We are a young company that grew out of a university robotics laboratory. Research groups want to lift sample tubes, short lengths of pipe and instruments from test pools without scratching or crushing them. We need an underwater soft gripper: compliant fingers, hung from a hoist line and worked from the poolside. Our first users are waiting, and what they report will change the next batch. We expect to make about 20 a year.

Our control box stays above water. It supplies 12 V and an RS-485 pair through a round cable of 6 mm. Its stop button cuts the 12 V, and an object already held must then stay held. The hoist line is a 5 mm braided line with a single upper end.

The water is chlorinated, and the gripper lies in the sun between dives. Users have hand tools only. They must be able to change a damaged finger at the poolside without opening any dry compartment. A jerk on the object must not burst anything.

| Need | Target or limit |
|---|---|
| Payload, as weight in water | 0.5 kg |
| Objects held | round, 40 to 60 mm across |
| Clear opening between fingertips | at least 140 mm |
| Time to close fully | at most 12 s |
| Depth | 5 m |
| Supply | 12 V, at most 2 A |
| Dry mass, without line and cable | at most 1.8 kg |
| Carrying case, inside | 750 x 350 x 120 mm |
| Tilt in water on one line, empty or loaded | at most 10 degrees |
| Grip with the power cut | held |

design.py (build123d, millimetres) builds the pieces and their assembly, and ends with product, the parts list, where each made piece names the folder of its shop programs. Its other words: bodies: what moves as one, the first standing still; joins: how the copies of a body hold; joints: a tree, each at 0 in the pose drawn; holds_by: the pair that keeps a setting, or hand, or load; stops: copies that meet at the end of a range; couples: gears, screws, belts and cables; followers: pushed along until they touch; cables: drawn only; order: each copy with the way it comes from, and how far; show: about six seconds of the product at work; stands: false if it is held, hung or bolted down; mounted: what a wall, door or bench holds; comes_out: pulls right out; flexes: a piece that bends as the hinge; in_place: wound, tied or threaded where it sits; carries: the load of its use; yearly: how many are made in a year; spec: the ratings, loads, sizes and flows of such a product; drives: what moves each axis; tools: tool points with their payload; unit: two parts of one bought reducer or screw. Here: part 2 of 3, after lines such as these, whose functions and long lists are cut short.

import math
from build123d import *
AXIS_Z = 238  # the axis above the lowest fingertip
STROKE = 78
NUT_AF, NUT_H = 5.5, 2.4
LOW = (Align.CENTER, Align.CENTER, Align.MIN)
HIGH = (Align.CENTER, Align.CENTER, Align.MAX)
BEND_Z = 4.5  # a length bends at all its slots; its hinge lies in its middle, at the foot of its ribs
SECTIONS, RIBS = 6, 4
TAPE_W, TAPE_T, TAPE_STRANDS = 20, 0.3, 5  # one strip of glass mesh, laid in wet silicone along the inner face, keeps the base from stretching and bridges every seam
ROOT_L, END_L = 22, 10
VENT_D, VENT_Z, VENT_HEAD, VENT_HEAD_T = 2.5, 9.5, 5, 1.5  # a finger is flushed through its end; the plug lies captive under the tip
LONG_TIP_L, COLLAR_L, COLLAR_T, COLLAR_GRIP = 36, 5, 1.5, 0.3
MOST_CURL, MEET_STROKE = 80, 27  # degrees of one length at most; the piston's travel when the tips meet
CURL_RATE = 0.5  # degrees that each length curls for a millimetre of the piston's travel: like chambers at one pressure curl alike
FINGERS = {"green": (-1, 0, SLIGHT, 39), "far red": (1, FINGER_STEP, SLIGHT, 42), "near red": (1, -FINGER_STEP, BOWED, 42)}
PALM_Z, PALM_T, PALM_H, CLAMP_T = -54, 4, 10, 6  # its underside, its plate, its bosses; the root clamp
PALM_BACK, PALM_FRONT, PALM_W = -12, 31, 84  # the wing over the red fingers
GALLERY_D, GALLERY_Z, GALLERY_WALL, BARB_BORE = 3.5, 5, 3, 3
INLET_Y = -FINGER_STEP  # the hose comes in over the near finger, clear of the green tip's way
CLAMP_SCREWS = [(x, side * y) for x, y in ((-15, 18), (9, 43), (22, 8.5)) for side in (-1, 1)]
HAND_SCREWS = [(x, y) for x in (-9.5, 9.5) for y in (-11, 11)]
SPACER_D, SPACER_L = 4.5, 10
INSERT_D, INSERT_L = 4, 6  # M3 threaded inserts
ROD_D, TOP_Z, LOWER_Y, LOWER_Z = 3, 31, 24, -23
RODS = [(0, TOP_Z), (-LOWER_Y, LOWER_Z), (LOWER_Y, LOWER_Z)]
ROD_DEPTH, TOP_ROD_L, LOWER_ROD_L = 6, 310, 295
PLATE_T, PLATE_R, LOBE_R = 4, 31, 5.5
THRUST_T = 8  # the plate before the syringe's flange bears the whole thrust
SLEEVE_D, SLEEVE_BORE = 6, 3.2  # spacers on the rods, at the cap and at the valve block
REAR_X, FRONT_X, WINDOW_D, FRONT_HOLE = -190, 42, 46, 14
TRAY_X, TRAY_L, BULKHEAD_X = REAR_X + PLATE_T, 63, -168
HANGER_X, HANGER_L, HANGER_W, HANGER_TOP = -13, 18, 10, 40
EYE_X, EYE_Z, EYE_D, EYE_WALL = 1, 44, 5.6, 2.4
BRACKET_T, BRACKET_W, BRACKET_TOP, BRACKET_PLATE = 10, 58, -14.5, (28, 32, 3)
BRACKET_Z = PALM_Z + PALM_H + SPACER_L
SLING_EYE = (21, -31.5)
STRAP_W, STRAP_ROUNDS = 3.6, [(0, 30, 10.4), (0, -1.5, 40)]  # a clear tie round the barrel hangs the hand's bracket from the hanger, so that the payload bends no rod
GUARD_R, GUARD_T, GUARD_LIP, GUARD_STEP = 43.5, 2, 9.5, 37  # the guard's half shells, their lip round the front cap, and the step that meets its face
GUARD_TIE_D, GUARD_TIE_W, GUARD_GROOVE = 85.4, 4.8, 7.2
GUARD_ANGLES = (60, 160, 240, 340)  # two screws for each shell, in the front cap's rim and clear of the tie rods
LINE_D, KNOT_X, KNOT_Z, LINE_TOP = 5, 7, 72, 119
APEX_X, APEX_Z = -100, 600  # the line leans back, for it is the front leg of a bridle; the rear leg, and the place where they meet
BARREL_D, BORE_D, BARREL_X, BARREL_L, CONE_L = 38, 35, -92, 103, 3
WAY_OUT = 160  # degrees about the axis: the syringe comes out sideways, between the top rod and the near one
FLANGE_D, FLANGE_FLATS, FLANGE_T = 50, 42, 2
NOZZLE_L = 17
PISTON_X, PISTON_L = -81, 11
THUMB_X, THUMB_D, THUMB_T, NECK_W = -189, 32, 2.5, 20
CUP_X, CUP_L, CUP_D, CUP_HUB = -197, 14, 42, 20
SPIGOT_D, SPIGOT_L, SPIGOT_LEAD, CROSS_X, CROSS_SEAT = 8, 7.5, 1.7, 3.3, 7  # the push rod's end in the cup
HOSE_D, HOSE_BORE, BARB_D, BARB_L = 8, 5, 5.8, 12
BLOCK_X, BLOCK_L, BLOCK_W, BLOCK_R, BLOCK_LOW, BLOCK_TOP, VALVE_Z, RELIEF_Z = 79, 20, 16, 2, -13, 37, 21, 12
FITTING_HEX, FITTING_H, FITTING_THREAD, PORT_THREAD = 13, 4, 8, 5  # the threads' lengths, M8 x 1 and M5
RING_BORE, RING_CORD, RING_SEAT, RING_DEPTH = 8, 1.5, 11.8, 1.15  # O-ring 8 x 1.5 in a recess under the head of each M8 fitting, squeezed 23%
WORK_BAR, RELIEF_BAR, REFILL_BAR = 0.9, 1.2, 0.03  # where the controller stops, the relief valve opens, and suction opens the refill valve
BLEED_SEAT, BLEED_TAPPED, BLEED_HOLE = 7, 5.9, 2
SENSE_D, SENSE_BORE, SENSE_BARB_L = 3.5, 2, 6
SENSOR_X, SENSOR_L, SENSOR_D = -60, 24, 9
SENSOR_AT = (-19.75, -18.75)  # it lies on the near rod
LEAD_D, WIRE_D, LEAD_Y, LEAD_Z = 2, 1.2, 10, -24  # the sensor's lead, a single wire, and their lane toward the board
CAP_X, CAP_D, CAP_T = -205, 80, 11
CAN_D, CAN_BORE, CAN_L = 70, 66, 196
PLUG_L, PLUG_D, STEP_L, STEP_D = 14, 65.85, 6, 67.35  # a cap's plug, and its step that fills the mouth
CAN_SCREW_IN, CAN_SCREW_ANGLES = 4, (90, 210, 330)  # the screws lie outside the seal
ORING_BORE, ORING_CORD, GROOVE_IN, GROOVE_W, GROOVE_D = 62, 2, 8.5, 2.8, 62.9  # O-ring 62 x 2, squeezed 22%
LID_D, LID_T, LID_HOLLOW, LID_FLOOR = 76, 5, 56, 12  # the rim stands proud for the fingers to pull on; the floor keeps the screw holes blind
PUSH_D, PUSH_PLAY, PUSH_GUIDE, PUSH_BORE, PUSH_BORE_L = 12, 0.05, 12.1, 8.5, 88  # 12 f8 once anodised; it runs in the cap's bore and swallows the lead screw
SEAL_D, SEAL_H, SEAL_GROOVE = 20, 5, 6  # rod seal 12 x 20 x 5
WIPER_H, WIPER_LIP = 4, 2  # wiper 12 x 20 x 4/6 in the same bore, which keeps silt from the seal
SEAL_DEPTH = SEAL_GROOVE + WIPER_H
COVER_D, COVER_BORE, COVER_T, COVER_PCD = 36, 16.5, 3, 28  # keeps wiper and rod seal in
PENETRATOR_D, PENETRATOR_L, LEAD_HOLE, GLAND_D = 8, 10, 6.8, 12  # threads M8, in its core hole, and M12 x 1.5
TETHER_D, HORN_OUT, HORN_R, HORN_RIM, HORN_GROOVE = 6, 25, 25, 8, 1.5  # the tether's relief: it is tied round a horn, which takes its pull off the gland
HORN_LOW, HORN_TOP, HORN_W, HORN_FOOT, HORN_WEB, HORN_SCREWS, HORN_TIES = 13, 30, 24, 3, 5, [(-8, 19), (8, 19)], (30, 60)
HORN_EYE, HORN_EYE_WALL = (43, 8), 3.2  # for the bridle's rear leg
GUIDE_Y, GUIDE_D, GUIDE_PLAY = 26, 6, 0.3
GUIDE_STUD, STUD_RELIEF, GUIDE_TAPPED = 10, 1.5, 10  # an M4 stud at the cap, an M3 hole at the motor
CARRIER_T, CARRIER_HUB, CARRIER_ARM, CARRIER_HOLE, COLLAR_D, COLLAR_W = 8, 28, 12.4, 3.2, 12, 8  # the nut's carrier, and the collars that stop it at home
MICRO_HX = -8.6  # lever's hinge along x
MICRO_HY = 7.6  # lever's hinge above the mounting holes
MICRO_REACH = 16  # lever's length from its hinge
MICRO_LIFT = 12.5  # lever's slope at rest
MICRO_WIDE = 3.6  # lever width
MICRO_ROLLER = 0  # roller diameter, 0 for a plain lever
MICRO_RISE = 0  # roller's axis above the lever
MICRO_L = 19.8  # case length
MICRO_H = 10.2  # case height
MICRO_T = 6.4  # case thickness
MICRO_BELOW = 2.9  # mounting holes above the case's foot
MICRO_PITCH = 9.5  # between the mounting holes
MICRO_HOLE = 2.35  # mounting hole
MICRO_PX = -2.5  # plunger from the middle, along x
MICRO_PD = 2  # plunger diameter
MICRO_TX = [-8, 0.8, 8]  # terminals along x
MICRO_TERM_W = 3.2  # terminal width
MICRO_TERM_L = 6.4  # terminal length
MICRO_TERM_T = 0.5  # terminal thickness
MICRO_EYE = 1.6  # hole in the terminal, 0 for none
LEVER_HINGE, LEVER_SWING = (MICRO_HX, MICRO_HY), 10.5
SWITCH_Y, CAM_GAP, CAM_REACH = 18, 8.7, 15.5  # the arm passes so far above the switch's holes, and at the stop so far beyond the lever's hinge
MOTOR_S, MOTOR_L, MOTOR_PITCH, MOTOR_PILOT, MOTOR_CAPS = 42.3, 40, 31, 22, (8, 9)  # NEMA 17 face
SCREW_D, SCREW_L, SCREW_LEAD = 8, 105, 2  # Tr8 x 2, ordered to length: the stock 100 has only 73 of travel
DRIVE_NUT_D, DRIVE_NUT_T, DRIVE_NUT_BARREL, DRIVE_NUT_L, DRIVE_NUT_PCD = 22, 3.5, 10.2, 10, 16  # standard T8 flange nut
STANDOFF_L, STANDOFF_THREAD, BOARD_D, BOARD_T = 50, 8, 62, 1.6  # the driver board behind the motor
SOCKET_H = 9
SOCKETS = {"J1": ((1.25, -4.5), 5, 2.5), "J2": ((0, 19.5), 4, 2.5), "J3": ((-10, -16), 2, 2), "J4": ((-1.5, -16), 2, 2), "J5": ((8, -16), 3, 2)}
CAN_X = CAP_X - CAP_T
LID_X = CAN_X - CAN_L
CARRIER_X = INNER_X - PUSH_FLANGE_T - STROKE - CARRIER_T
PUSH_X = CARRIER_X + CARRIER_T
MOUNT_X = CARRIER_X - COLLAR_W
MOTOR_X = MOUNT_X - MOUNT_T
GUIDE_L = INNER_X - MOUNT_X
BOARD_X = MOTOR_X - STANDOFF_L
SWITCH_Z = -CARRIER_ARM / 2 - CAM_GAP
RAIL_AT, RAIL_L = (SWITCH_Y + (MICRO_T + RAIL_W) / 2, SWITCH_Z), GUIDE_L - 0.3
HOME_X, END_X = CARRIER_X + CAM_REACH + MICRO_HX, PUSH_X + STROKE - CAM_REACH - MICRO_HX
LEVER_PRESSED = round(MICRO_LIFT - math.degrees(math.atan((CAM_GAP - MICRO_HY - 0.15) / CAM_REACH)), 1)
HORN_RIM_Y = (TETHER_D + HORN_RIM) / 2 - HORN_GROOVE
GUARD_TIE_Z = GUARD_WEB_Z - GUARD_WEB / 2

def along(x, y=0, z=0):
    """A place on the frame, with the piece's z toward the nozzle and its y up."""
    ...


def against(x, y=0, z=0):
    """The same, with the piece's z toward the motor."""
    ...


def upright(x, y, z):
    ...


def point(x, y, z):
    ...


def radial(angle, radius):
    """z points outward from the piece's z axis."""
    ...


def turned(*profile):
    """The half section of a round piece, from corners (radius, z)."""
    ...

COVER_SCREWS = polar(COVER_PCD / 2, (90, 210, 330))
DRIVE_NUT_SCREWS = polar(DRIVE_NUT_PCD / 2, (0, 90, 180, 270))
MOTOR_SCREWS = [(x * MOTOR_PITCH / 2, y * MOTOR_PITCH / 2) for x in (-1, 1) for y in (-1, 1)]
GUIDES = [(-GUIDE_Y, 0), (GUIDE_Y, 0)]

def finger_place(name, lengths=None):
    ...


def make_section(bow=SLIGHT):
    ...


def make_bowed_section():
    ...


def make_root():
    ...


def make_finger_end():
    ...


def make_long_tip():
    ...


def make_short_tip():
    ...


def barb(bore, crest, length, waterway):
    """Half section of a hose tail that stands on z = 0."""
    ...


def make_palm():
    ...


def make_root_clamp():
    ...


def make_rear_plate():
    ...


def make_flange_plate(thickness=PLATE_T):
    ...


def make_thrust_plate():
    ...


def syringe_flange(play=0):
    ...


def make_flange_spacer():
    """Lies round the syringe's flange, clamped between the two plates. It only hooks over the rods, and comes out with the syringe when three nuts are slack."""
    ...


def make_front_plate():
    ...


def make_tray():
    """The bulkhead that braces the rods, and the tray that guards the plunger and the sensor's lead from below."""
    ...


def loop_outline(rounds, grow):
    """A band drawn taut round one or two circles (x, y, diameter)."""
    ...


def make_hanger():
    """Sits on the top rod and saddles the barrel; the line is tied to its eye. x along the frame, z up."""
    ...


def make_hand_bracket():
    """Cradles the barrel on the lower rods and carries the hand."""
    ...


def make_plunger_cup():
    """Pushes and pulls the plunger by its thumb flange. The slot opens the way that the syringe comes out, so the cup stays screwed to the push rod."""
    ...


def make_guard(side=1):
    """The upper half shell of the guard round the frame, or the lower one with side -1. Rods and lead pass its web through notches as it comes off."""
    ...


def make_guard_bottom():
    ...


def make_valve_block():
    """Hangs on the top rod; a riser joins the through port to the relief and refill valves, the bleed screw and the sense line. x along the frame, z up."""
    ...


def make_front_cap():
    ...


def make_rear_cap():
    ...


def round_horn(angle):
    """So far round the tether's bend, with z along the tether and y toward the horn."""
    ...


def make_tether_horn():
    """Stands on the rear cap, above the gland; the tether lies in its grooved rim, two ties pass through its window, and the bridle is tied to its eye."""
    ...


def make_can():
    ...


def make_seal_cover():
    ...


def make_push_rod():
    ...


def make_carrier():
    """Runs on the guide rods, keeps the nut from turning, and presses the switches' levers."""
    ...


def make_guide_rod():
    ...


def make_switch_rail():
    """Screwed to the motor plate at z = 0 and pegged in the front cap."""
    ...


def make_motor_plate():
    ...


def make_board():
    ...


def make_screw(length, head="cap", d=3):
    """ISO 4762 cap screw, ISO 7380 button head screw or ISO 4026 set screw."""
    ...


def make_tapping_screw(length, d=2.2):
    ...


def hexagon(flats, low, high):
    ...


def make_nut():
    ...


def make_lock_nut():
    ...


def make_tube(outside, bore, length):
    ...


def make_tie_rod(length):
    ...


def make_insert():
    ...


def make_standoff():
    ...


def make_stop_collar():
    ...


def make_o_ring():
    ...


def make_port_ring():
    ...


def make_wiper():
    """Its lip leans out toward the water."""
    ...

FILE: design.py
def make_rod_seal():
    """A U-cup whose lips open toward the water."""
    inner, outer, lip = PUSH_D / 2, SEAL_D / 2, 0.3
    middle = (inner + outer) / 2
    with BuildPart() as seal:
        revolve(turned((inner + 0.2, 0), (outer - 0.2, 0), (outer + lip, SEAL_H - 1), (outer - 0.5, SEAL_H), (middle + 0.7, SEAL_H), (middle, SEAL_H / 2),
                       (middle - 0.7, SEAL_H), (inner + 0.5, SEAL_H), (inner - lip, SEAL_H - 1)), Axis.Z)
    return seal.part


def motor_block(low, high):
    with BuildPart(mode=Mode.PRIVATE) as block:
        with Locations((0, 0, low)):
            Box(MOTOR_S, MOTOR_S, high - low, align=LOW)
        chamfer(block.edges().filter_by(Axis.Z), 4.5)
    return block.part


def make_motor_caps():
    front, rear = MOTOR_CAPS
    with BuildPart() as caps:
        add(motor_block(-front, 0))
        add(motor_block(-MOTOR_L, rear - MOTOR_L))
        Cylinder(MOTOR_PILOT / 2, 2, align=LOW)
        with Locations((0, 0, 2)):
            Hole(SCREW_D / 2 + 0.05, front + 1)
        with Locations(*MOTOR_SCREWS):
            Hole(1.5, 4.5)
        with Locations((0, MOTOR_S / 2, rear / 2 - MOTOR_L)):
            Box(16, 8, 5)  # the lead's plug
    return caps.part


def make_motor_stator():
    return motor_block(MOTOR_CAPS[1] - MOTOR_L, -MOTOR_CAPS[0])


def make_lead_screw():
    with BuildPart() as screw:
        revolve(turned((0, 1.2 - MOTOR_CAPS[0]), (SCREW_D / 2, 1.2 - MOTOR_CAPS[0]), (SCREW_D / 2, SCREW_L - 0.8), (SCREW_D / 2 - 0.8, SCREW_L), (0, SCREW_L)), Axis.Z)
    return screw.part


def make_drive_nut():
    with BuildPart() as nut:
        Cylinder(DRIVE_NUT_D / 2, DRIVE_NUT_T, align=HIGH)
        with Locations((0, 0, DRIVE_NUT_L)):
            Cylinder(DRIVE_NUT_BARREL / 2, DRIVE_NUT_L + DRIVE_NUT_T + 1.5, align=HIGH)
        Hole(SCREW_D / 2 + 0.05)
        with Locations(*DRIVE_NUT_SCREWS):
            Hole(1.75)
    return nut.part


def make_micro_case():
    top = MICRO_H - MICRO_BELOW
    with BuildPart() as case:
        with Locations((0, top - MICRO_H / 2, MICRO_T / 2)):
            Box(MICRO_L, MICRO_H, MICRO_T)
        chamfer(case.edges().filter_by(Axis.Z), 0.4)
        with Locations((-MICRO_PITCH / 2, 0, MICRO_T / 2), (MICRO_PITCH / 2, 0, MICRO_T / 2)):
            Cylinder(MICRO_HOLE / 2, MICRO_T, mode=Mode.SUBTRACT)
        with Locations((MICRO_PX, top - 1.4, MICRO_T / 2)):
            Box(MICRO_PD + 0.9, 2.8, MICRO_PD + 0.1, mode=Mode.SUBTRACT)  # the plunger's guide
        with Locations((MICRO_HX, MICRO_HY, MICRO_T / 2)):
            Cylinder(0.65, MICRO_WIDE + 0.2, mode=Mode.SUBTRACT)  # groove for the lever's hinge
        with BuildSketch(Plane.XY.offset(MICRO_T - 1.2)):
            with Locations((0, top - MICRO_H / 2)):
                Rectangle(MICRO_L, MICRO_H)
                Rectangle(MICRO_L - 0.4, MICRO_H - 0.4, mode=Mode.SUBTRACT)
        extrude(amount=0.15, mode=Mode.SUBTRACT)  # joint of case and cover
    return case.part


def make_micro_lever():
    under = (MICRO_PX - MICRO_HX) * math.tan(math.radians(MICRO_LIFT)) + MICRO_HY  # the lever's height over the plunger
    foot = MICRO_H - MICRO_BELOW - 1
    with BuildPart() as lever:
        with Locations(Location((MICRO_HX, MICRO_HY, MICRO_T / 2), (0, 0, MICRO_LIFT))):
            Cylinder(0.6, MICRO_WIDE)  # rolled end, the hinge
            with Locations((MICRO_REACH / 2, 0, 0)):
                Box(MICRO_REACH, 0.3, MICRO_WIDE)
            if MICRO_ROLLER:
                with Locations((MICRO_REACH, MICRO_RISE / 2 + 0.3, MICRO_WIDE / 2 - 0.15), (MICRO_REACH, MICRO_RISE / 2 + 0.3, 0.15 - MICRO_WIDE / 2)):
                    Box(2, MICRO_RISE + 0.9, 0.3)  # ears
                with Locations((MICRO_REACH, MICRO_RISE, 0)):
                    Cylinder(MICRO_ROLLER / 2, MICRO_WIDE - 0.6)
                    Cylinder(0.6, MICRO_WIDE + 0.4)
        with Locations(Location((MICRO_PX, (under - 0.1 + foot) / 2, MICRO_T / 2), (90, 0, 0))):
            Cylinder(MICRO_PD / 2, under - 0.1 - foot)  # the plunger, which follows the lever
    return lever.part


def make_micro_terminals():
    with BuildPart() as tabs:
        with Locations(*[(x, -MICRO_BELOW - MICRO_TERM_L / 2, MICRO_T / 2) for x in MICRO_TX]):
            Box(MICRO_TERM_T, MICRO_TERM_L, MICRO_TERM_W)
        if MICRO_EYE:
            with Locations(*[Location((x, -MICRO_BELOW - MICRO_TERM_L + 2.2, MICRO_T / 2), (0, 90, 0)) for x in MICRO_TX]):
                Cylinder(MICRO_EYE / 2, 2, mode=Mode.SUBTRACT)
    return tabs.part


def socket_width(ways, pitch):
    return (ways - 1) * pitch + 2 * pitch - 0.1


def make_socket(ways, pitch):
    """A keyed JST socket with its plug in it."""
    with BuildPart() as socket:
        Box(socket_width(ways, pitch), 2.3 * pitch, SOCKET_H - 2, align=LOW)
        Box(socket_width(ways, pitch) - 1.2, 1.6 * pitch, SOCKET_H, align=LOW)
    return socket.part


def make_gland():
    with BuildPart() as gland:
        revolve(turned((0, -7), (6, -7), (6, 0), (7.5, 0), (7.5, 1), (6.2, 1), (6.2, 6), (7.2, 6), (7.2, 15), (6.4, 18.5), (4.6, 21), (0, 21)), Axis.Z)
        add(hexagon(15, 1, 5))
        add(hexagon(15, 6, 13))
        Hole(3.1)
    return gland.part


def make_m8_body(thread_length):
    """The hexagon and stud of an M8 fitting, with the recess for its O-ring."""
    with BuildPart(mode=Mode.PRIVATE) as body:
        add(hexagon(FITTING_HEX, 0, FITTING_H))
        Cylinder(RING_SEAT / 2, RING_DEPTH, align=LOW, mode=Mode.SUBTRACT)
        with Locations((0, 0, RING_DEPTH)):
            Cylinder(RING_BORE / 2, thread_length + RING_DEPTH, align=HIGH)
    return body.part


def make_penetrator():
    """Its nut squeezes a rubber sleeve round the lead."""
    with BuildPart() as penetrator:
        add(make_m8_body(PENETRATOR_L))
        revolve(turned((0, FITTING_H), (4, FITTING_H), (4, 11), (3, 12), (0, 12)), Axis.Z)
        add(hexagon(10, FITTING_H + 1, 10.5))
        Hole(LEAD_D / 2 + 0.05)
    return penetrator.part


def make_barrel():
    r, bore, front = BARREL_D / 2, BORE_D / 2, BARREL_L + CONE_L
    with BuildPart() as barrel:
        extrude(syringe_flange(), amount=FLANGE_T)
        Hole(bore)
        revolve(turned((bore, 0), (r, 0), (r, BARREL_L), (4.5, front), (BARB_D / 2, front), (BARB_D / 2 - 0.3, front + NOZZLE_L), (1.7, front + NOZZLE_L), (1.7, front - 1.2), (bore, BARREL_L - 1.5)), Axis.Z)
    return barrel.part


def make_piston():
    r = BORE_D / 2
    with BuildPart() as piston:
        revolve(turned((0, 0), (r - 1, 0), (r, 1), (r, 3), (r - 1, 4), (r - 1, PISTON_L - 4), (r, PISTON_L - 3), (r, PISTON_L - 1), (r - 1, PISTON_L), (0, PISTON_L + 2.5)), Axis.Z)
    return piston.part


def make_plunger():
    length, rib = PISTON_X - THUMB_X, BORE_D / 2 - 1
    with BuildPart() as plunger:
        for plane in (Plane.XZ, Plane.YZ):
            with BuildSketch(plane):
                Polygon((NECK_W / 2, 0), (NECK_W / 2, 8), (rib, 16), (rib, length), (-rib, length), (-rib, 16), (-NECK_W / 2, 8), (-NECK_W / 2, 0), align=None)
            extrude(amount=0.9, both=True)
        Cylinder(THUMB_D / 2, THUMB_T, align=LOW)
        with Locations((0, 0, length)):
            Cylinder(rib + 0.5, 2, align=HIGH)
    return plunger.part


def make_hose_tail():
    with BuildPart() as tail:
        add(make_m8_body(FITTING_THREAD))
        revolve(Pos(0, 0, FITTING_H) * barb(HOSE_BORE, BARB_D, BARB_L, 3), Axis.Z)
        Hole(1.7)
    return tail.part


def make_sense_tail():
    with BuildPart() as tail:
        add(hexagon(7, 0, FITTING_H))
        Cylinder(2.5, PORT_THREAD, align=HIGH)
        revolve(Pos(0, 0, FITTING_H) * barb(SENSE_BORE, SENSE_BORE + 0.4, SENSE_BARB_L, 1), Axis.Z)
        Hole(0.6)
    return tail.part


def make_relief_valve():
    with BuildPart() as valve:
        add(hexagon(7, 0, 4))
        revolve(turned((0, -PORT_THREAD), (2.5, -PORT_THREAD), (2.5, 0), (3.2, 0), (3.2, 9), (0, 9)), Axis.Z)
        with Locations((0, 0, 9), (0, 0, 2 - PORT_THREAD)):
            Hole(1, 2)
    return valve.part


def make_refill_valve():
    """A check valve that lets water in; its tail takes the hose of a filling syringe."""
    with BuildPart() as valve:
        add(hexagon(7, 0, 6))
        Cylinder(2.5, PORT_THREAD, align=HIGH)
        revolve(Pos(0, 0, 6) * barb(3, 3.6, SENSE_BARB_L, 2), Axis.Z)
        with Locations((0, 0, 6), (0, 0, 2 - PORT_THREAD)):
            Cylinder(1.2, 2, align=HIGH, mode=Mode.SUBTRACT)
    return valve.part


def make_vent_plug():
    r = VENT_D / 2
    with BuildPart() as plug:
        revolve(turned((0, -6), (r - 0.2, -6), (r + 0.6, -3.5), (r + 0.3, -3.5), (r + 0.3, 0), (VENT_HEAD / 2, 0), (VENT_HEAD / 2, VENT_HEAD_T), (0, VENT_HEAD_T)), Axis.Z)
    return plug.part


def make_bleed_screw():
    """Its cone closes the seat at z = 0; when it is backed off, air leaves by the cross hole and the bore."""
    with BuildPart() as screw:
        revolve(turned((0, -0.6), (0.4, -0.6), (1.4, 0.4), (1.4, 2.2), (2, 2.2), (2, 9), (1.5, 9), (1.5, 15), (2, 16), (1.5, 18), (0, 18)), Axis.Z)
        add(hexagon(6, 8, 11))
        with Locations((0, 0, 18)):
            Hole(0.6, 17)
        with Locations(Pos(0, 0, 1.3) * Rot(90, 0, 0)):
            Hole(0.5)
    return screw.part


def make_pressure_sensor():
    with BuildPart() as sensor:
        revolve(turned((0, 0), (SENSOR_D / 2 - 1, 0), (SENSOR_D / 2, 1), (SENSOR_D / 2, SENSOR_L - 1), (SENSOR_D / 2 - 1, SENSOR_L), (0, SENSOR_L)), Axis.Z)
        revolve(Pos(0, 0, SENSOR_L) * barb(SENSE_BORE, SENSE_BORE + 0.4, SENSE_BARB_L, 1), Axis.Z)
    return sensor.part


def make_cable_tie(*rounds, width=2.5, head=270):
    """Drawn shut round circles (x, y, diameter); its head lies on the last, at that angle."""
    x, y, d = rounds[-1]
    with BuildPart() as tie:
        extrude(loop_outline(rounds, 0.9), amount=width / 2, both=True)
        extrude(loop_outline(rounds, 0), amount=width / 2, both=True, mode=Mode.SUBTRACT)
        with Locations(Pos(x, y) * Rot(0, 0, head) * Pos(d / 2 + 1.9, 0)):
            Box(3.2, 4.5, width + 2)
    return tie.part


def make_hose(way, outside, bore, tail):
    """A hose that runs straight over a tail at each end, and takes each corner of way in the widest arc that fits."""
    corners = [Vector(p) for p in way]
    legs = [b - a for a, b in zip(corners, corners[1:])]
    room = [legs[0].length - tail, *[leg.length / 2 - 0.25 for leg in legs[1:-1]], legs[-1].length - tail]
    with BuildPart() as hose:
        with BuildLine():
            at = corners[0]
            for k, corner in enumerate(corners[1:-1]):
                before, after = (leg.normalized() * min(room[k], room[k + 1]) for leg in legs[k:k + 2])
                Line(at, corner - before)
                TangentArc(corner - before, corner + after, tangent=before)
                at = corner + after
            Line(at, corners[-1])
        with BuildSketch(Plane(corners[0], z_dir=legs[0])):
            Circle(outside / 2)
            Circle(bore / 2, mode=Mode.SUBTRACT)
        sweep()
    return hose.part


def make_line_knot():
    """The turns that close the line's eye."""
    r = LINE_D / 2
    with BuildPart() as knot:
        Cylinder(r + 0.8, 18)
        with Locations(*[Pos(0, 0, z) * Rot(10, 0, 0) for z in (-5, -0.5, 4)]):
            Torus(r + 2.4, r)
        with Locations(Pos(-3.5, 0, 8.5) * Rot(0, 8, 0)):
            Torus(r + 2.4, r - 0.3)
    return knot.part


def make_stopper_knot():
    with BuildPart() as knot:
        with Locations((0, 0, 2)):
            Torus(2.2, 2)
        Cylinder(1.8, 5, align=LOW)
    return knot.part


# Where things stand
FLANGE_X, THRUST_X = BARREL_X - PLATE_T, BARREL_X + FLANGE_T
NOZZLE_X = BARREL_X + BARREL_L + CONE_L
TAIL_X = BLOCK_L / 2 + FITTING_H
INLET = (PALM_FRONT + 2, INLET_Y, PALM_Z + GALLERY_Z)
HOSE_LOOP = [(BLOCK_X + TAIL_X, 0, 0), (121, 0, 0), (152, -2, -16), (170, -6, -46), (157, -12, -70), (127, -18, -57), (98, -24, -21), (76, -24, 13), (64, -14, 38),
             (62, 15, 38), (59, 15, 9), (56, -29, 9), (52, -38, -38), (54, -44, -73), (66, -36, -93), (79, -22, -75), (74, *INLET[1:]), INLET]
SENSE_LINE = [(SENSOR_X + SENSOR_L, *SENSOR_AT), (56, *SENSOR_AT), (66, -8, -34), (BLOCK_X, 0, -34), (BLOCK_X, 0, BLOCK_LOW - FITTING_H)]
HOSE_TIES = [along(BLOCK_X + TAIL_X + 5), along(BLOCK_X - TAIL_X - 3), along(INLET[0] + 7, *INLET[1:])]
HOSE_TAILS = [against(BLOCK_X - BLOCK_L / 2), along(BLOCK_X + BLOCK_L / 2)]
PENETRATOR = along(CAP_X, LEAD_Y, LEAD_Z)
# Each switch's lever points toward its end of the stroke; at home the first is pressed
SWITCHES = {name: (upright(x, SWITCH_Y, SWITCH_Z) * Rot(0, 0, turn) * Rot(90, 0, 0) * Pos(0, 0, -MICRO_T / 2), pressed) for name, x, turn, pressed in (("home", HOME_X, 180, LEVER_PRESSED), ("end", END_X, 0, 0))}
SWITCH_SCREWS = [upright(x + side * MICRO_PITCH / 2, SWITCH_Y - MICRO_T / 2, SWITCH_Z) * Rot(90, 0, 0) for x in (HOME_X, END_X) for side in (-1, 1)]
CAP_SLEEVE_L, BLOCK_SLEEVE_L = REAR_X - CAP_X, BLOCK_X - BLOCK_L / 2 - FRONT_X - PLATE_T
CAN_SCREWS = [along(x) * radial(a, CAN_D / 2) for x in [CAN_X - CAN_SCREW_IN] for a in CAN_SCREW_ANGLES]
CAN_SCREWS += [against(LID_X + CAN_SCREW_IN) * radial(a, CAN_D / 2) for a in CAN_SCREW_ANGLES]
GUARD_SCREWS = [along(CAP_X - GUARD_LIP / 2) * radial(a, GUARD_R) for a in GUARD_ANGLES]
STOPS = [along(MOUNT_X, y, z) for y, z in GUIDES]
HORN = against(LID_X - LID_T)
REAR_EYE = (LID_X - LID_T - HORN_EYE[1], HORN_EYE[0])
REAR_LEG = upright(REAR_EYE[0], 0, REAR_EYE[1]) * Rot(0, math.degrees(math.atan2(APEX_X - REAR_EYE[0], APEX_Z - REAR_EYE[1])), 0)  # z runs up the bridle's rear leg
REAR_LEG_L, REAR_KNOT = math.dist(REAR_EYE, (APEX_X, APEX_Z)), KNOT_Z - EYE_Z
BOARD = against(BOARD_X)
TOP, LOWER = RODS[:1], RODS[1:]
# The nuts on the tie rods, from the motor's end: what they hold, where their rear face is, on which rods
ROD_NUTS = {"before rear plate": (TRAY_X, TOP), "behind bulkhead": (BULKHEAD_X - NUT_H, TOP), "before bulkhead": (BULKHEAD_X + PLATE_T, TOP), "before tray": (TRAY_X + TRAY_L, LOWER),
            "behind flange": (FLANGE_X - NUT_H, RODS), "before flange": (THRUST_X + THRUST_T, RODS),
            "behind hanger": (HANGER_X - NUT_H, TOP), "before hanger": (HANGER_X + HANGER_L, TOP),
            "behind bracket": (-BRACKET_T / 2 - NUT_H, LOWER), "before bracket": (BRACKET_T / 2, LOWER),
            "behind front plate": (FRONT_X - NUT_H, RODS), "before front plate": (FRONT_X + PLATE_T, LOWER), "before block": (BLOCK_X + BLOCK_L / 2, TOP)}
NUT_ROWS = [(row, along(x, y, z)) for row, (x, rods) in ROD_NUTS.items() for y, z in rods]
TAIL_END, TAIL_KNOT = (46, -8, 89), (25, -11, 39)

if __name__ == "__main__":
    nut, section, bowed, root, finger_end, vent_plug, short_tip = make_nut(), make_section(), make_bowed_section(), make_root(), make_finger_end(), make_vent_plug(), make_short_tip()
    screw_6, screw_10, screw_16, screw_18 = (make_screw(length) for length in (6, 10, 16, 18))
    switch_case, switch_lever, switch_tags, switch_screw, port_ring = make_micro_case(), make_micro_lever(), make_micro_terminals(), make_tapping_screw(13), make_port_ring()
    button, set_screw, lock_nut, lower_rod = make_screw(10, "button"), make_screw(3, "set"), make_lock_nut(), make_tie_rod(LOWER_ROD_L)
    line_knot, guide, collar, standoff, o_ring = make_line_knot(), make_guide_rod(), make_stop_collar(), make_standoff(), make_o_ring()
    tail, tie, sleeve, spacer, insert = make_hose_tail(), make_cable_tie((0, 0, HOSE_D - 0.3)), make_tube(SLEEVE_D, SLEEVE_BORE, CAP_SLEEVE_L), make_tube(SPACER_D, 3.2, SPACER_L), make_insert()
    ph_2, stopper, tether_tie = make_socket(2, 2), make_stopper_knot(), make_cable_tie((0, HORN_RIM_Y, HORN_RIM), (0, 0, TETHER_D))
    reds = ("far red", "near red")
    on_board = {ref: BOARD * Pos(*at, BOARD_T) for ref, (at, _, _) in SOCKETS.items()}
    tail_way = Vector(TAIL_END) - Vector(TAIL_KNOT)
    assembly = Compound(children=[
        along(CAN_X) * make_front_cap(),  # Front cap-1
        along(LID_X) * make_can(),  # Can-1
        against(LID_X) * make_rear_cap(),  # Rear cap-1
        along(CAN_X - GROOVE_IN - GROOVE_W / 2) * o_ring,  # O-ring-1
        along(LID_X + GROOVE_IN + GROOVE_W / 2) * o_ring,  # O-ring-2
        *[place * button for place in CAN_SCREWS],  # Can screw
        HORN * make_gland(),  # Tether gland-1
        HORN * make_tether_horn(),  # Tether horn-1
        *[HORN * Pos(x, y, HORN_FOOT) * button for x, y in HORN_SCREWS],  # Horn screw
        *[HORN * round_horn(angle) * tether_tie for angle in HORN_TIES],  # Tether tie
        PENETRATOR * make_penetrator(),  # Lead penetrator-1
        *[place * Pos(0, 0, RING_DEPTH / 2) * port_ring for place in (PENETRATOR, *HOSE_TAILS)],  # Port ring
        along(CAP_X - SEAL_DEPTH) * make_rod_seal(),  # Rod seal-1
        along(CAP_X - WIPER_H) * make_wiper(),  # Rod wiper-1
        along(CAP_X) * make_seal_cover(),  # Seal cover-1
        *[along(CAP_X + COVER_T, y, z) * button for y, z in COVER_SCREWS],  # Cover screw
        *[along(MOUNT_X, y, z) * guide for y, z in GUIDES],  # Guide rod
        *[place * collar for place in STOPS],  # Stop collar
        *[place * Pos(0, 0, COLLAR_W / 2) * radial(90, COLLAR_D / 2) * set_screw for place in STOPS],  # Collar screw
        along(MOUNT_X, *RAIL_AT) * make_switch_rail(),  # Switch rail-1
        against(MOTOR_X, *RAIL_AT) * make_tapping_screw(9.5),  # Rail screw-1
        *[place * switch_case for place, _ in SWITCHES.values()],  # Limit switch
        *[place * switch_tags for place, _ in SWITCHES.values()],  # Switch terminals
        *[place * Pos(*LEVER_HINGE) * Rot(0, 0, -pressed) * Pos(*LEVER_HINGE).inverse() * switch_lever for place, pressed in SWITCHES.values()],  # Switch lever
        *[place * switch_screw for place in SWITCH_SCREWS],  # Switch screw
        along(MOTOR_X) * make_motor_plate(),  # Motor plate-1
        along(MOTOR_X) * make_motor_caps(),  # Motor caps-1
        along(MOTOR_X) * make_motor_stator(),  # Motor stator-1
        along(MOTOR_X) * make_lead_screw(),  # Lead screw-1
        *[along(MOUNT_X, y, z) * screw_6 for y, z in MOTOR_SCREWS],  # Motor screw
        *[against(MOTOR_X, y, z) * standoff for y, z in GUIDES],  # Standoff
        BOARD * make_board(),  # Driver board-1
        *[against(BOARD_X - BOARD_T, y, z) * screw_6 for y, z in GUIDES],  # Board screw
        on_board["J1"] * make_socket(*SOCKETS["J1"][1:]),  # Power plug-1
        on_board["J2"] * make_socket(*SOCKETS["J2"][1:]),  # Motor plug-1
        *[on_board[ref] * ph_2 for ref in ("J3", "J4")],  # Switch plug
        on_board["J5"] * make_socket(3, 2),  # Sensor plug-1
        along(CARRIER_X) * make_drive_nut(),  # Drive nut-1
        along(CARRIER_X) * make_carrier(),  # Carrier-1
        along(PUSH_X) * make_push_rod(),  # Push rod-1
        *[against(CARRIER_X - DRIVE_NUT_T, y, z) * screw_16 for y, z in DRIVE_NUT_SCREWS],  # Carrier screw
        along(CUP_X) * make_plunger_cup(),  # Plunger cup-1
        along(CUP_X + CROSS_X) * radial(180, CROSS_SEAT) * screw_10,  # Cup screw-1
        along(BARREL_X) * Rot(0, 0, WAY_OUT - 90) * make_barrel(),  # Syringe barrel-1
        along(THUMB_X) * make_plunger(),  # Syringe plunger-1
        along(PISTON_X) * make_piston(),  # Syringe piston-1
        along(CAP_X - ROD_DEPTH + TOP_ROD_L, *RODS[0]) * make_tie_rod(TOP_ROD_L),  # Top rod-1
        *[along(CAP_X - ROD_DEPTH + LOWER_ROD_L, y, z) * lower_rod for y, z in LOWER],  # Lower rod
        *[place * nut for _, place in NUT_ROWS],  # Rod nut
        *[along(CAP_X, y, z) * sleeve for y, z in RODS],  # Cap sleeve
        along(FRONT_X + PLATE_T, *RODS[0]) * make_tube(SLEEVE_D, SLEEVE_BORE, BLOCK_SLEEVE_L),  # Block sleeve-1
        along(REAR_X) * make_rear_plate(),  # Rear plate-1
        along(TRAY_X) * make_tray(),  # Switch tray-1
        along(FLANGE_X) * make_flange_plate(),  # Flange plate-1
        along(THRUST_X) * make_thrust_plate(),  # Thrust plate-1
        along(BARREL_X) * make_flange_spacer(),  # Flange spacer-1
        along(FRONT_X) * make_front_plate(),  # Front plate-1
        upright(HANGER_X, 0, 0) * make_hanger(),  # Hanger-1
        along(0) * make_hand_bracket(),  # Hand bracket-1
        along(0) * make_cable_tie(*STRAP_ROUNDS, width=STRAP_W, head=0),  # Hand strap-1
        along(CAP_X) * make_guard(),  # Guard top-1
        along(CAP_X) * make_guard_bottom(),  # Guard bottom-1
        *[place * button for place in GUARD_SCREWS],  # Guard screw
        along(CAP_X + GUARD_TIE_Z) * make_cable_tie((0, 0, GUARD_TIE_D), width=GUARD_TIE_W),  # Guard tie-1
        upright(BLOCK_X, 0, 0) * make_valve_block(),  # Valve block-1
        *[place * tail for place in HOSE_TAILS],  # Hose tail
        upright(BLOCK_X, 0, BLOCK_LOW) * Rot(180, 0, 0) * make_sense_tail(),  # Sense tail-1
        upright(BLOCK_X, -BLOCK_W / 2, RELIEF_Z) * Rot(90, 0, 0) * make_relief_valve(),  # Relief valve-1
        upright(BLOCK_X, BLOCK_W / 2, RELIEF_Z) * Rot(-90, 0, 0) * make_refill_valve(),  # Refill valve-1
        along(BLOCK_X + BLOCK_L / 2 - BLEED_SEAT, 0, VALVE_Z) * make_bleed_screw(),  # Bleed screw-1
        along(NOZZLE_X) * make_tube(HOSE_D, HOSE_BORE, BLOCK_X - TAIL_X - NOZZLE_X),  # Nozzle hose-1
        along(NOZZLE_X + 1) * make_tube(HOSE_D + 1.8, HOSE_D - 0.2, NOZZLE_L - 3),  # Nozzle sleeve-1
        upright(0, 0, 0) * make_hose(HOSE_LOOP, HOSE_D, HOSE_BORE, BARB_L + 1),  # Hose loop-1
        *[place * tie for place in HOSE_TIES],  # Hose tie
        along(SENSOR_X, *SENSOR_AT) * make_pressure_sensor(),  # Pressure sensor-1
        along(SENSOR_X + 6) * make_cable_tie((*SENSOR_AT, SENSOR_D), (*RODS[1], ROD_D)),  # Sensor tie-1
        upright(0, 0, 0) * make_hose(SENSE_LINE, SENSE_D, SENSE_BORE, SENSE_BARB_L + 1),  # Sense line-1
        upright(0, 0, PALM_Z) * make_palm(),  # Palm-1
        upright(0, 0, PALM_Z) * make_root_clamp(),  # Root clamp-1
        *[upright(x, y, PALM_Z + PALM_T) * screw_16 for x, y in CLAMP_SCREWS],  # Clamp screw
        *[upright(x, y, PALM_Z - CLAMP_T) * Rot(180, 0, 0) * lock_nut for x, y in CLAMP_SCREWS],  # Clamp nut
        *[upright(x, y, PALM_Z + PALM_H) * insert for x, y in HAND_SCREWS],  # Palm insert
        *[upright(x, y, PALM_Z + PALM_H) * spacer for x, y in HAND_SCREWS],  # Hand spacer
        *[upright(x, y, BRACKET_Z + BRACKET_PLATE[2]) * screw_18 for x, y in HAND_SCREWS],  # Hand screw
        finger_place("green") * root,  # Green root-1
        *[finger_place(name) * root for name in reds],  # Red root
        *[finger_place("green", k + 0.5) * section for k in range(SECTIONS)],  # Green chambers
        *[finger_place("far red", k + 0.5) * section for k in range(SECTIONS)],  # Far red chambers
        *[finger_place("near red", k + 0.5) * bowed for k in range(SECTIONS)],  # Near red chambers
        finger_place("green", SECTIONS) * finger_end,  # Green end-1
        *[finger_place(name, SECTIONS) * finger_end for name in reds],  # Red end
        *[finger_place(name, SECTIONS) * Pos(END_L - VENT_HEAD_T, 0, VENT_Z) * Rot(0, 90, 0) * vent_plug for name in FINGERS],  # Vent plug
        finger_place("green", SECTIONS) * Pos(END_L, 0, 0) * make_long_tip(),  # Long tip-1
        *[finger_place(name, SECTIONS) * Pos(END_L, 0, 0) * short_tip for name in reds],  # Short tip
        upright(KNOT_X, 0, KNOT_Z) * Rot(0, 12, 0) * line_knot,  # Line knot-1
        REAR_LEG * Pos(0, 0, REAR_KNOT) * line_knot,  # Line knot-2
        against(-BRACKET_T / 2, -SLING_EYE[0], SLING_EYE[1]) * stopper,  # Stopper knot-1
        Plane(point(*TAIL_KNOT), z_dir=tail_way).location * Pos(0, 0, -2) * stopper,  # Stopper knot-2
        Plane(point(*TAIL_END), z_dir=-tail_way).location * Pos(0, 0, 4) * make_tube(LINE_D + 1.5, LINE_D - 1, 14),  # Whipping-1
    ])


def made(folder, material, finish, **more):
    return {"folder": folder, "material": material, "finish": finish, **more}


def bought(name, material, finish, grams=None, **more):
    return {"bought": name, "material": material, "finish": finish, **({"grams": grams} if grams else {}), **more}


def stainless(name):
    return bought(name, "stainless steel 316", "stainless steel")


def thread(male, d, pitch, start, end):
    return {"male": male, "d": d, "pitch": pitch, "from": list(start), "to": list(end)}


def copies(piece, count, first=1):
    return [f"{piece}-{k}" for k in range(first, first + count)]


def put(names, way=None, travel=30):
    return {"put": [names] if isinstance(names, str) else names, **({"from": list(way), "travel": travel} if way else {})}


def nuts(*rows):
    """Runs these rows of nuts down the tie rods from their free ends."""
    return [put([f"Rod nut-{k + 1}" for k, (at, _) in enumerate(NUT_ROWS) if at == row], AHEAD, ROD_END - ROD_NUTS[row][0]) for row in rows]


def onto_rods(name, x):
    return put(name, AHEAD, ROD_END - x)


def heading(place, local=(1, 0, 0)):
    return [round(v, 4) for v in (place * Pos(*local)).position - place.position]


def spot(place, *local):
    return [round(v, 3) for v in (place * Pos(*local)).position]


AHEAD, BEHIND, ABOVE, BELOW, NEAR, FAR = (1, 0, 0), (-1, 0, 0), (0, 0, 1), (0, 0, -1), (0, -1, 0), (0, 1, 0)
ROD_END = CAP_X + TOP_ROD_L
GREEN, RED, BLUE, PALE, ORANGE = "#62a832 rubber", "#d23c32 rubber", "#1c3c8c plastic", "#e6e6dc plastic", "#e0502d plastic"
ROPE, MILKY = "#a9c4bc rope", "#e1ebe6 rubber"
MOTOR = f"lead screw stepper motor NEMA 17 x 40, Tr8 x 2, {SCREW_L} long, 1.7 A, 0.42 N m"
SYRINGE = "syringe 100 ml, polypropylene, centre nozzle"
SWITCH = "subminiature microswitch with lever, 20 x 10, 5 A, solder"
HOSE = "silicone hose 5 x 8, 1.5 bar"
BOARD_PLUGS = ["Power plug-1", "Motor plug-1", *copies("Switch plug", 2), "Sensor plug-1"]
TETHER_WAY = [HORN * Pos(0, 0, -LID_T - 2), *[HORN * round_horn(angle) for angle in (0, *HORN_TIES, 90)], *[REAR_LEG * Pos(-(LINE_D + TETHER_D) / 2, 0, REAR_LEG_L * part) for part in (0.4, 1)]]

# Each finger from root to tip: its copies, the plug of its vent, and the bodies that its bending axes move
PARTS = {"green": ["Green root-1", *copies("Green chambers", SECTIONS), "Green end-1", "Long tip-1"],
         "far red": ["Red root-1", *copies("Far red chambers", SECTIONS), "Red end-1", "Short tip-1"],
         "near red": ["Red root-2", *copies("Near red chambers", SECTIONS), "Red end-2", "Short tip-2"]}
VENTS = dict(zip(FINGERS, copies("Vent plug", len(FINGERS))))
LINKS = {name: ["frame", *[f"{name} {k + 1}" for k in range(SECTIONS)]] for name in FINGERS}
CURLS = [(name, k, f"{name} curl {k + 1}") for name in FINGERS for k in range(SECTIONS)]


def finger_steps(name):
    """The lengths are lapped and bonded one on another; then the mesh tape is laid on in wet silicone, and all is cured together."""
    ways = [heading(finger_place(name, k)) for k in range(SECTIONS + 1)]
    return {"group": name, "steps": [put(PARTS[name][0]), *[put(part, way, 5) for part, way in zip(PARTS[name][1:], ways)]]}


def pose(piston, seconds):
    return {"move": {"piston": piston, **{curl: round(min(CURL_RATE * piston, FINGERS[name][3] - FINGERS[name][2]), 1) for name, _, curl in CURLS}}, "seconds": seconds}


def through(d, finish, places):
    """A cable on the frame that runs along z of each of these places."""
    return {"d": d, "finish": finish, "through": [["frame", spot(place, 0, 0, 0), heading(place, ABOVE)] for place in places]}

def tape(name, colour):
    """The mesh tape, unbroken from the root to the end."""
    seams = [finger_place(name, k) for k in range(SECTIONS + 1)]
    way = [("frame", finger_place(name), ROOT_L / 4), *[(link, seam, 0) for link, seam in zip(LINKS[name], seams)], (LINKS[name][-1], seams[-1], END_L - COLLAR_L)]
    return [{"d": TAPE_T, "finish": f"{colour} glass cord", "through": [[link, spot(place, x, TAPE_W * (k / (TAPE_STRANDS - 1) - 0.5), -TAPE_T / 2), heading(place)] for link, place, x in way]}
            for k in range(TAPE_STRANDS)]


def run(d, finish, *way):
    """A cable on the frame through (x, y, z, direction)."""
    return {"d": d, "finish": finish, "through": [["frame", point(x, y, z), list(toward)] for x, y, z, toward in way]}


def plug_top(ref):
    x, y = SOCKETS[ref][0]
    return BOARD_X - BOARD_T - SOCKET_H, -x, y


def tether_core(lane, colour):
    """From the gland to its way of J1, with a turn in the rear cap's hollow, so that the cap comes off far enough to reach the plug."""
    (x, y, z), slack, out = plug_top("J1"), LID_X - LID_T + LID_FLOOR + 3, lane * (WIRE_D + 0.2)
    way = y + (lane + 0.5) * SOCKETS["J1"][2]
    return run(WIRE_D, f"{colour} rubber", (LID_X + 2, out, 0, AHEAD), (slack, out, 8, ABOVE), (slack, -10, 18 + out, NEAR), (slack, -21 - out, 4, BELOW),
               (slack, -10, -19 - out, (0, 1, 0)), (slack, way, -11, ABOVE), (x, way, z, AHEAD))


def board_lead(d, ref, way, lane, *start):
    """From its start down the can in its lane (y, z), round the edges of motor plate and board into its plug."""
    x, y, z = plug_top(ref)
    y += way * SOCKETS[ref][2]
    return run(d, "black rubber", *start, (MOUNT_X, *lane, BEHIND), (x + 2, *lane, BEHIND), (x - 5.5, (lane[0] + y) / 2, (lane[1] + z) / 2, (0, y - lane[0], z - lane[1])), (x, y, z, AHEAD))


def switch_wires(name, ref, low):
    """Soldered to the COM and NC tags."""
    wires = []
    for tag, side in ((MICRO_TX[0], 1), (MICRO_TX[2], -1)):
        x, y, z = spot(SWITCHES[name][0], tag, 2.2 - MICRO_BELOW - MICRO_TERM_L, MICRO_T / 2)
        lane = (LEAD_Y + side * WIRE_D / 1.5, low)
        wires.append(board_lead(WIRE_D, ref, side / 2, lane, (x, y - 1.6, z - AXIS_Z, (0, -1, -0.5)), (x - 5, *lane, BEHIND)))
    return wires


product = {
    "name": "Underwater soft gripper with syringe drive",
    "yearly": 20,
    "pieces": {
        "Green chambers": made("chambers", "silicone", GREEN),
        "Far red chambers": made("chambers", "silicone", RED),
        "Near red chambers": made("bowed_chambers", "silicone", RED),
        "Green root": made("root", "silicone", GREEN),
        "Red root": made("root", "silicone", RED),
        "Green end": made("finger_end", "silicone", GREEN),
        "Red end": made("finger_end", "silicone", RED),
        "Long tip": made("long_tip", "PA12", BLUE),
        "Short tip": made("short_tip", "PA12", BLUE),
        "Palm": made("palm", "PA12", PALE),
        "Root clamp": made("root_clamp", "PA12", PALE),
        "Hand bracket": made("hand_bracket", "PA12", BLUE),
        "Hanger": made("hanger", "PA12", BLUE),
        "Switch tray": made("switch_tray", "PA12", BLUE),
        "Switch rail": made("switch_rail", "PA12", PALE),
        "Plunger cup": made("plunger_cup", "PA12", PALE),
        "Tether horn": made("tether_horn", "PA12", BLUE),
        "Guard top": made("guard_top", "PA12", BLUE),
        "Guard bottom": made("guard_bottom", "PA12", BLUE),
        "Rear plate": made("rear_plate", "acrylic", "clear"),
        "Flange plate": made("flange_plate", "acrylic", "clear"),
        "Thrust plate": made("thrust_plate", "acrylic", "clear"),
        "Flange spacer": made("flange_spacer", "acrylic", "clear"),
        "Front plate": made("front_plate", "acrylic", "clear"),
        "Valve block": made("valve_block", "aluminium 6061-T6", "#e6e6dc anodised aluminium"),
        "Front cap": made("front_cap", "acetal (POM)", ORANGE, threads=[thread(False, 4, 0.7, (x, y, -PLUG_L), (x, y, GUIDE_STUD + 1 - PLUG_L)) for x, y in GUIDES]),
        "Rear cap": made("rear_cap", "acetal (POM)", ORANGE),
        "Can": made("can", "aluminium 6061-T6", "#e0502d anodised aluminium"),
        "Seal cover": made("seal_cover", "acetal (POM)", "black plastic"),
        "Push rod": made("push_rod", "aluminium 6061-T6", "#16161a anodised aluminium"),
        "Carrier": made("carrier", "acetal (POM)", PALE),
        "Guide rod": made("guide_rod", "stainless steel 303", "stainless steel", threads=[thread(True, 4, 0.7, (0, 0, GUIDE_L + STUD_RELIEF), (0, 0, GUIDE_L + GUIDE_STUD))]),
        "Motor plate": made("motor_plate", "aluminium 6061-T6", "aluminium"),
        "Driver board": made("driver_board", "FR4", "green"),
        "Motor caps": bought(MOTOR, "die-cast aluminium", "aluminium", 54, threads=[thread(False, 3, 0.5, (x, y, 0), (x, y, -4.5)) for x, y in MOTOR_SCREWS]),
        "Motor stator": bought(MOTOR, "laminated steel", "black paint", 220),
        "Lead screw": bought(MOTOR, "stainless steel 304", "rolled steel", 37, threads=[thread(True, SCREW_D, SCREW_LEAD, (0, 0, 3), (0, 0, SCREW_L))]),
        "Drive nut": bought(MOTOR, "brass", "brass", 14, threads=[thread(False, SCREW_D, SCREW_LEAD, (0, 0, -5), (0, 0, DRIVE_NUT_L))]),
        "Syringe barrel": bought(SYRINGE, "PP", "clear", 20),
        "Syringe plunger": bought(SYRINGE, "PP", PALE, 15),
        "Syringe piston": bought(SYRINGE, "rubber", "black rubber", 8),
        "O-ring": bought(f"ORING {ORING_BORE}x{ORING_CORD}", "rubber NBR", "black rubber"),
        "Port ring": bought(f"ORING {RING_BORE}x{RING_CORD}", "rubber NBR", "black rubber"),
        "Rod seal": bought("rod seal 12 x 20 x 5, NBR U-cup", "rubber NBR", "black rubber", 1),
        "Rod wiper": bought("rod wiper 12 x 20 x 4/6, NBR", "rubber NBR", "black rubber", 1),
        "Tether gland": bought("cable gland M12 x 1.5 with sealing ring, cable 3.5 to 7 mm, nylon, IP68", "PA6", "black plastic", 4, threads=[thread(True, 12, 1.5, (0, 0, 0), (0, 0, -7))]),
        "Lead penetrator": bought("cable gland M8 x 10, 13 across flats, with O-ring recess, cable 1.5 to 3 mm, IP68", "stainless steel 316", "stainless steel", 9, threads=[thread(True, PENETRATOR_D, 1.25, (0, 0, 0), (0, 0, -PENETRATOR_L))]),
        "Stop collar": bought("shaft collar 6 x 12 x 8, tapped M3", "stainless steel 304", "stainless steel", 5,
                              threads=[thread(False, 3, 0.5, (0, COLLAR_D / 2, COLLAR_W / 2), (0, GUIDE_D / 2, COLLAR_W / 2))]),
        "Standoff": bought("male-female hexagon standoff M3 x 50 + 8", "brass", "brass", 11,
                           threads=[thread(True, 3, 0.5, (0, 0, 0), (0, 0, -STANDOFF_THREAD)), thread(False, 3, 0.5, (0, 0, STANDOFF_L), (0, 0, STANDOFF_L - STANDOFF_THREAD))]),
        # A socket and the plug in it are one piece, of which only the socket is soldered
        "Power plug": bought("JST XH socket and keyed plug, 5 ways, 3 A", "PA6", "white plastic", 1.2),
        "Motor plug": bought("JST XH socket and keyed plug, 4 ways, 3 A", "PA6", "white plastic", 1),
        "Switch plug": bought("JST PH socket and keyed plug, 2 ways", "PA6", "white plastic", 0.3),
        "Sensor plug": bought("JST PH socket and keyed plug, 3 ways", "PA6", "white plastic", 0.4),
        "Limit switch": bought(SWITCH, "PBT", "black plastic", 1.3),
        "Switch terminals": bought(SWITCH, "brass", "silver-plated", 0.28),
        "Switch lever": bought(SWITCH, "stainless steel 301", "stainless steel", 0.15),
        "Pressure sensor": bought("potted differential pressure sensor, 2 bar, 5 V, IP68, with three-core lead", "PA6", "black plastic", 5),
        "Hose tail": bought("hose tail M8 x 1, 13 across flats, with O-ring recess, hose 5 mm, nylon", "PA6", PALE, 1.2, threads=[thread(True, 8, 1, (0, 0, 0), (0, 0, -FITTING_THREAD))]),
        "Sense tail": bought("hose tail M5 with O-ring, hose 2 mm, nylon", "PA6", PALE, 0.4, threads=[thread(True, 5, 0.8, (0, 0, 0), (0, 0, -PORT_THREAD))]),
        "Relief valve": bought(f"miniature relief valve M5 with O-ring, opens at {RELIEF_BAR} bar", "stainless steel 316", "stainless steel", 3, threads=[thread(True, 5, 0.8, (0, 0, 0), (0, 0, -PORT_THREAD))]),
        "Refill valve": bought(f"miniature check valve M5 with O-ring and strainer, hose 3 mm, opens inward at {REFILL_BAR} bar", "stainless steel 316", "stainless steel", 3,
                               threads=[thread(True, 5, 0.8, (0, 0, 0), (0, 0, -PORT_THREAD))]),
        "Vent plug": bought("barbed hose plug 2.5 mm, nylon", "PA6", PALE, 0.1),
        "Bleed screw": bought("bleed screw M4, hollow, cone point", "stainless steel 316", "stainless steel", 2, threads=[thread(True, 4, 0.7, (0, 0, 2.2), (0, 0, 8))]),
        "Nozzle hose": bought(HOSE, "silicone", MILKY),
        "Hose loop": bought(HOSE, "silicone", MILKY),
        "Sense line": bought("silicone hose 2 x 3.5, 2 bar", "silicone", MILKY),
        "Nozzle sleeve": bought("rubber hose clip sleeve 7.8 x 9.8 x 14", "rubber EPDM", "black rubber"),
        "Hose tie": bought("cable tie 2.5 x 100, nylon, 80 N", "PA6", "black plastic", 0.3, flexible=True),
        "Sensor tie": bought("cable tie 2.5 x 100, nylon, 80 N", "PA6", "black plastic", 0.3, flexible=True),
        "Tether tie": bought("cable tie 2.5 x 100, nylon, 80 N", "PA6", "black plastic", 0.3, flexible=True),
        "Hand strap": bought("cable tie 3.6 x 200, nylon, 180 N", "PA6", "clear", 0.8, flexible=True),
        "Guard tie": bought("cable tie 4.8 x 370, nylon, 220 N", "PA6", "black plastic", 1.8, flexible=True),
        # The knots are tied in the line, and are no pieces of their own
        "Line knot": bought("braided polyester line 5 mm, knot", "rope", ROPE, 3),
        "Stopper knot": bought("braided polyester line 4 mm, stopper knot", "rope", ROPE, 0.5),
        "Whipping": bought("whipping of black tape on the line's end", "rubber", "black rubber", 0.3),
        "Hand spacer": bought("spacer sleeve 3.2 x 4.5 x 10", "stainless steel 316", "stainless steel"),
        "Cap sleeve": bought(f"round spacer M3 x {CAP_SLEEVE_L}, bore 3.2, outside 6, nylon", "PA6", PALE),
        "Block sleeve": bought(f"spacer tube 3.2 x 6, nylon, cut {BLOCK_SLEEVE_L:g} long", "PA6", PALE),
        "Palm insert": {"bought": f"INSERT M3x{INSERT_L}"},
        "Top rod": stainless(f"ROD M3x{TOP_ROD_L}"),  # all three of grade A4-70
        "Lower rod": stainless(f"ROD M3x{LOWER_ROD_L}"),
        "Rod nut": stainless("ISO4032 M3"),
        "Clamp nut": stainless("ISO10511 M3"),
        "Can screw": stainless("ISO7380 M3x10"),
        "Cover screw": stainless("ISO7380 M3x10"),
        "Horn screw": stainless("ISO7380 M3x10"),
        "Guard screw": stainless("ISO7380 M3x10"),
        "Collar screw": stainless("ISO4026 M3x3"),
        "Switch screw": stainless("TAPPING 2.2x13"),
        "Rail screw": stainless("TAPPING 2.2x9.5"),
        "Motor screw": stainless("ISO4762 M3x6"),
        "Board screw": stainless("ISO4762 M3x6"),
        "Cup screw": stainless("ISO4762 M3x10"),
        "Clamp screw": stainless("ISO4762 M3x16"),
        "Carrier screw": stainless("ISO4762 M3x16"),
        "Hand screw": stainless("ISO4762 M3x18"),
    },
    "bodies": {
        "frame": ["Front cap-1"],
        "ram": ["Push rod-1", "Carrier-1", "Drive nut-1", *copies("Carrier screw", 4), "Plunger cup-1", "Cup screw-1", "Syringe plunger-1", "Syringe piston-1"],
        "rotor": ["Lead screw-1"],
        "bleeder": ["Bleed screw-1"],
        **{f"{name} lever": [lever] for name, lever in zip(SWITCHES, copies("Switch lever", 2))},
        **{LINKS[name][k + 1]: [PARTS[name][k + 1], *([*PARTS[name][-2:], VENTS[name]] if k == SECTIONS - 1 else [])] for name, k, _ in CURLS},
    },
    # The screws, standoffs and set screws in metal threads are set with threadlocker, which is kept away from the acrylic and is not listed
    "joins": [
        *[[*PARTS[name][k:k + 2], "glue"] for name in FINGERS for k in range(SECTIONS + 1)],  # with fresh silicone
        # The silicone is stretched over the barbs of palm, vent plugs and tips
        *[[PARTS[name][0], "Palm-1", "press"] for name in FINGERS], *[[barbed, PARTS[name][-2], "press"] for name in FINGERS for barbed in (VENTS[name], PARTS[name][-1])],
        *[[insert, "Palm-1", "press"] for insert in copies("Palm insert", 4)],  # knurled, and melted in
        *[[plug, "Driver board-1", "solder"] for plug in BOARD_PLUGS],
        # The hoses are stretched over barbs, and over the nozzle under a rubber sleeve
        ["Nozzle hose-1", "Syringe barrel-1", "press"], ["Nozzle hose-1", "Hose tail-1", "press"], ["Nozzle sleeve-1", "Nozzle hose-1", "press"],
        ["Hose loop-1", "Hose tail-2", "press"], ["Hose loop-1", "Palm-1", "press"],
        ["Sense line-1", "Sense tail-1", "press"], ["Sense line-1", "Pressure sensor-1", "press"],
        ["Hose tie-1", "Hose loop-1", "clamp"], ["Hose tie-2", "Nozzle hose-1", "clamp"], ["Hose tie-3", "Hose loop-1", "clamp"],
        ["Hand strap-1", "Hanger-1", "tie"], ["Hand strap-1", "Hand bracket-1", "tie"],
        ["Sensor tie-1", "Pressure sensor-1", "tie"], ["Sensor tie-1", "Lower rod-1", "tie"],
        *[["Guard tie-1", half, "tie"] for half in ("Guard top-1", "Guard bottom-1")],
        *[[tie, "Tether horn-1", "tie"] for tie in copies("Tether tie", 2)],  # each is drawn tight round horn and tether
    ],
    "joints": [
        {"name": "piston", "type": "slide", "on": "frame", "moves": "ram", "at": point(CAN_X, 0, 0), "axis": AHEAD, "range": [0, STROKE]},
        {"name": "lead screw", "type": "hinge", "on": "frame", "moves": "rotor", "at": point(MOTOR_X, 0, 0), "axis": AHEAD},
        {"name": "bleed", "type": "screw", "on": "frame", "moves": "bleeder", "at": point(BLOCK_X, 0, VALVE_Z), "axis": AHEAD, "pitch": 0.7, "range": [0, 7 * 360], "comes_out": True},
        *[{"name": f"{name} switch", "type": "hinge", "on": "frame", "moves": f"{name} lever", "at": spot(place, *LEVER_HINGE, MICRO_T / 2), "axis": heading(place, BELOW), "range": [-pressed, round(LEVER_SWING - pressed, 1)]}
          for name, (place, pressed) in SWITCHES.items()],
        *[{"name": curl, "type": "hinge", "on": LINKS[name][k], "moves": LINKS[name][k + 1], "at": spot(finger_place(name, k + 0.5), 0, 0, BEND_Z),
           "axis": [0, FINGERS[name][0], 0], "range": [0, MOST_CURL], "flexes": PARTS[name][k + 1], "holds_by": "load"} for name, k, curl in CURLS],
    ],
    "stops": [{"joint": "piston", "at": 0, "between": ["Carrier-1", "Stop collar-1"]}, {"joint": "piston", "at": STROKE, "between": ["Push rod-1", "Front cap-1"]}],
    "followers": [{"joint": f"{name} switch", "between": [lever, "Carrier-1"], "toward": -1} for name, lever in zip(SWITCHES, copies("Switch lever", 2))],
    "couples": [
        {"follows": "lead screw", "drive": "piston", "ratio": -360 / SCREW_LEAD, "between": ["Lead screw-1", "Drive nut-1"], "unit": True},
    ],
    # At 1.5 A and 240 rpm the motor gives 0.2 N m, which a 2 mm lead at 30% turns into 190 N; its maker allows 200. The screw locks itself.
    # 0.9 bar on the piston asks 87 N, piston, rod seal and wiper 40 N, and 5 m of water on the rod 6 N; at the relief valve's 1.2 bar it is 161 N in all.
    # The controller stops at 0.9 bar, so a grip loses no water; what a jerk drives out of the relief valve is drawn back through the refill valve on the way home.
    # Filling, under water: nozzle up, the barrel is bled by its screw; then fingers up and vent plugs out, so that each chamber's air rises to the waterway, it is flushed from the refill valve.
    "drives": [{"joint": "piston", "by": ["Motor caps-1", "Lead screw-1"], "rated": 150, "peak": 190, "speed": 8}],
    "tools": [{"on": "Palm-1", "at": point(0, 0, PALM_Z - 55), "payload_kg": 0.5}],
